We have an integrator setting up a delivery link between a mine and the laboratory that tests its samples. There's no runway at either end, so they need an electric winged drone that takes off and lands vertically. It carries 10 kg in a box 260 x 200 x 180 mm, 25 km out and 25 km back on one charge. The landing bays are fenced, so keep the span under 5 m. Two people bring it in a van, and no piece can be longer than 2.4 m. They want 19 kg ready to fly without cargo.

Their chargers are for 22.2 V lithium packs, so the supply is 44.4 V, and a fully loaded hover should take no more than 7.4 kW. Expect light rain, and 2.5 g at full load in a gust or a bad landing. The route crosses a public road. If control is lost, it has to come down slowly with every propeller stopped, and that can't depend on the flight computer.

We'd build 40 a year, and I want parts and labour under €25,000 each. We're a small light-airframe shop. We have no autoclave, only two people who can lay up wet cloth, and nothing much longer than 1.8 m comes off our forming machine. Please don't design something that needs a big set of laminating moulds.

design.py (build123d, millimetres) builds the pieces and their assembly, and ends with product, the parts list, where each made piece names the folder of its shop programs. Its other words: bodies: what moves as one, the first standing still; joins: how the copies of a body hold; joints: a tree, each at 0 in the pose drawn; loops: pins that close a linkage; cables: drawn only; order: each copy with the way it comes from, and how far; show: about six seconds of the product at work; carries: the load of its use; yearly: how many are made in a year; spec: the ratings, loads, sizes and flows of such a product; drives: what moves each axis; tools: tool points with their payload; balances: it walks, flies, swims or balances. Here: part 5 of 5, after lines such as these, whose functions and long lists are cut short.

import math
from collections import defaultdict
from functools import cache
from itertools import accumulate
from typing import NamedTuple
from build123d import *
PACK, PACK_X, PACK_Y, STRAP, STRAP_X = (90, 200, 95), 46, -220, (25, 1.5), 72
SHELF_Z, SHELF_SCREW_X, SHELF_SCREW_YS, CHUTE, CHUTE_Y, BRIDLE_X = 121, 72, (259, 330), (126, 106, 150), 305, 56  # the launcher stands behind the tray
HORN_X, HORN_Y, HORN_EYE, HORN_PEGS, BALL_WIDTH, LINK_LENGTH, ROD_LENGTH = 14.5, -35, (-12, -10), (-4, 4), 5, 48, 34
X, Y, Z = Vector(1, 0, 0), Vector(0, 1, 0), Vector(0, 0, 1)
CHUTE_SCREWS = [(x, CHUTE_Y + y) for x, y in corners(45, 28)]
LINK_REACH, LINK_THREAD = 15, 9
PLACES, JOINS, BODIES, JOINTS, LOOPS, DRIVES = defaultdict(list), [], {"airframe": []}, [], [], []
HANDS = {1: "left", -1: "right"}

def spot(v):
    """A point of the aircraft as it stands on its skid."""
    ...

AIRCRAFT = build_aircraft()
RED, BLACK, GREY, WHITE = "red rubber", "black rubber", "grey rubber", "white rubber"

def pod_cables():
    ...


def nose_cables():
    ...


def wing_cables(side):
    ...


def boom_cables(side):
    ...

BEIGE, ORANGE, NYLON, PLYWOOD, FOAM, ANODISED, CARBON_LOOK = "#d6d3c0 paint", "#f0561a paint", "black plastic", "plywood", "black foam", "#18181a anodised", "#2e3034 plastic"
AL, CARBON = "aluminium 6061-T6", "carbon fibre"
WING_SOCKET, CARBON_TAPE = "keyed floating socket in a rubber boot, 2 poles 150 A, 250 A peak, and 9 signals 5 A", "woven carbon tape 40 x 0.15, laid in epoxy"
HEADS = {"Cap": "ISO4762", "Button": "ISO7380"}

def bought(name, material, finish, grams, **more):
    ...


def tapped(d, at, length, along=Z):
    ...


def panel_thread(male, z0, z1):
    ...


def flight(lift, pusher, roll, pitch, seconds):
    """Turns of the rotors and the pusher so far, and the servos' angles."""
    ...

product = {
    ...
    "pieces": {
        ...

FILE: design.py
        "Link body": bought("ball link M3, 2 mm bore", "PA6", NYLON, 0.4, threads=[tapped(3, (0, LINK_REACH - LINK_THREAD, 0), LINK_THREAD, Y)]),
        "Link ball": bought("ball link M3, 2 mm bore", "brass C360", "brass", 0.7),
        "Aileron hinge": bought("woven aramid hinge tape 25 x 0.2, for the aileron", "fabric", BEIGE, 6),
        "Ruddervator hinge": bought("woven aramid hinge tape 25 x 0.2, for the ruddervator", "fabric", ORANGE, 3),
        "Pitot tube": bought("pitot tube 4 mm", AL, "aluminium", 1),
        "Front tape": bought("soft foam sealing tape 6 x 3, front opening", "foam", FOAM, 3),
        "Rear tape": bought("soft foam sealing tape 6 x 3, rear opening", "foam", FOAM, 3),
        "Battery pack": bought("lithium pack 6S 22.2 V 42 Ah with protection and thermistor", "lithium cells", "#2b4f9e plastic", 3250),
        "Battery plug": bought("keyed anti-spark angle battery plug 250 A, 500 A peak", "PA6", "yellow plastic", 45),
        "Battery strap": bought("hook and loop strap 25 wide", "fabric", "black fabric", 14),
        "Tray strap": bought("hook and loop strap 25 wide, for the tray", "fabric", "black fabric", 14),
        "Main fuse": bought("fuse holder with slow fuse 58 V 250 A", "PA6-GF30", NYLON, 45),
        "Board fuse": bought("blade fuse holder with fuse 58 V 7.5 A", "PA6-GF30", NYLON, 7),
        "Power switch": bought("solid-state power switch 60 V 250 A, 500 A peak, with precharge and current sensor", AL, ANODISED, 80),
        "Cable lug": bought("flag ring terminal M5", "copper", "tin", 4),
        "Wing socket": bought(WING_SOCKET, "PA6", NYLON, 19),
        "Socket boot": bought(WING_SOCKET, "rubber CR", BLACK, 3),
        "Wing plug": bought("keyed plug, 2 poles 150 A, 250 A peak, and 9 signals 5 A, with removable contacts", "PA6", NYLON, 21),
        "Tail receptacle": bought("coaxial blind-mate socket, 3 poles 5 A", "PA6", NYLON, 6),
        "Tail plug": bought("coaxial blind-mate plug, 3 poles 5 A, its pin floating 0.5", "PA6", NYLON, 6),
        "Grommet": bought("rubber grommet for a 10 mm hole, 7 bore", "rubber EPDM", BLACK, 0.4),
        "Round socket": bought("circular panel socket M16, 20 poles", AL, "nickel", 11, threads=[panel_thread(True, -11, 0)]),
        "Round plug": bought("circular push-pull angle plug M16, 20 poles", AL, "nickel", 14),
        "Arming button": bought("latching push button M16, IP67, 60 V 1 A", "stainless steel 304", "stainless steel", 12, threads=[panel_thread(True, -14, 0)]),
        "Panel nut": bought("panel nut M16 x 1", "brass C360", "nickel", 3, threads=[panel_thread(False, 0, 3)]),
        "Parachute": bought("parachute for 35 kg in a 2 kN launcher, with its own cell, its own fall trigger and a flight termination output", "PA6", "dark grey plastic", 950, threads=[tapped(4, (x, y - CHUTE_Y, 0), 9) for x, y in CHUTE_SCREWS]),
        "Autopilot": bought("autopilot 5 V 3 W with inertial sensors, barometer and compass", AL, "#e06a1c paint", 75),
        "Satellite receiver": bought("satellite receiver 5 V with patch aerial", "ABS", NYLON, 33),
        "Radio": bought("telemetry radio 868 MHz 5 V 5 W", "FR4", "dark green plastic", 22),
        "Backup receiver": bought("control receiver 2.4 GHz 5 V", "FR4", "dark green plastic", 6),
        "Airspeed sensor": bought("differential pressure sensor 5 V", "FR4", "dark green plastic", 4),
        "Aerial": bought("strip aerial 868 MHz", "FR4", NYLON, 2),
        **{name: {"bought": f"{HEADS[name.split()[0]]} {name.split()[2]}", "finish": "blackened steel" if name.startswith("Cap") else "stainless steel"} for name in PLACES if " screw M" in name},
        "Stud cup": bought("flanged cup 16 for a quarter-turn stud", "stainless steel 303", "stainless steel", 1.5),
        "Quarter-turn stud": bought("slotted quarter-turn stud 4.5 with cross pin", "stainless steel 303", "stainless steel", 1.9),
        "Break-away stud": bought("slotted quarter-turn stud 3.5 with a nylon cross pin, which shears at 200 N", "stainless steel 303", "stainless steel", 1.5),
        "Receptacle": bought("spring clip receptacle for a quarter-turn stud 4.5, bond-in", "stainless steel 304", "stainless steel", 1.4),
        "Small receptacle": bought("spring clip receptacle for a quarter-turn stud 3.5, bond-in", "stainless steel 304", "stainless steel", 1.5),
        "Tapping screw": {"bought": "TAPPING 2.2x6.5"},
        "Nut M2": {"bought": "ISO4032 M2"},
        "Nut M3": {"bought": "ISO4032 M3"},
        "Lock nut M4": {"bought": "ISO10511 M4"},
        "Washer M4": {"bought": "ISO7089 M4"},
        "Lock washer M5": bought("wedge-locking washer pair M5", "stainless steel 316", "stainless steel", 0.5),
        "Insert M3": {"bought": "INSERT M3x4"},
        "Insert M4": {"bought": "INSERT M4x6"},
        "Insert M5": {"bought": "INSERT M5x8"},
        "Push rod": {"bought": f"ROD M3x{ROD_LENGTH}"},
    },
    "bodies": BODIES,
    # Screws in metal threads and plain nuts take removable thread locker; those of cowl, stops and wing locks are fitted dry
    "joins": JOINS,
    "joints": JOINTS,
    "loops": LOOPS,
    # The pusher's disc clears level ground by 22; for rough ground its controller also parks the blades level by the shaft's encoder
    "drives": DRIVES,
    # The full payload lies where the packs are drawn, which then move to the tray behind the wing
    "tools": [{"on": "Cargo floor-1", "at": spot((0, PACK_Y, 150)), "payload_kg": 10}],
    "balances": True,
    # 44.4 V, 170 A hovering laden, 215 A in transition, 380 A for seconds: two packs in series, 4 AWG, 250 A fuse, solid-state switch, bus bars.
    #   The arming button, the autopilot and the parachute's own trigger each open the switch, which stops all five motors. For the parachute the autopilot first brakes the pusher.
    #   Bus bars, 8 AWG, root and pylon connectors (160 A at most), 10 AWG, four lift controllers, sleeved phases, lift motors.
    #     Each controller draws 42 A hovering and is limited to 80 A; its phases carry 97 A at the peak torque.
    # 44.4 V, 4 A: from the packs' side of the main fuse, 7.5 A blade fuse, power board. Autopilot and servos work on with the motors cut or their fuse blown.
    # 12 V, 3 A and 5 V, 3 A: power board, payload socket on the main bulkhead.
    # 5.2 V, 3 A: power board, nose loom of 26 AWG, autopilot; from there satellite receiver, airspeed sensor, radio and backup receiver.
    # 7.4 V, 3.5 A, four times, one for each servo: power board, wing bundles, aileron servos; through pylons, booms and tail tubes, ruddervator servos.
    # Signals: autopilot, nose loom of 20 cores, power board; from there five controllers, four servos, the switch's current sensor and the parachute,
    #   which also cuts the motors and fires by itself, on its own cell, if the aircraft falls. The board holds the parachute's and the switch's lines low while nothing drives them.
    "cables": pod_cables() + nose_cables() + [lead for side in HANDS for lead in wing_cables(side) + boom_cables(side)],
    "order": AIRCRAFT.steps,
    "show": [flight(0, 0, 26, 26, 0.5), flight(0, 0, -26, -26, 0.7), flight(0, 0, 0, 0, 0.4), flight(4, 0, 0, 0, 1.6), flight(8, 4, 0, 12, 1.6), flight(8, 7, 22, -12, 1), flight(8, 9, 0, 0, 0.7)],
    "carries": [{"on": ["Cargo floor-1"], "newtons": 98}],
    "spec": {"grams": 19000, "size": [4400, None, None], "volts": 44.4, "watts": 7400},
}
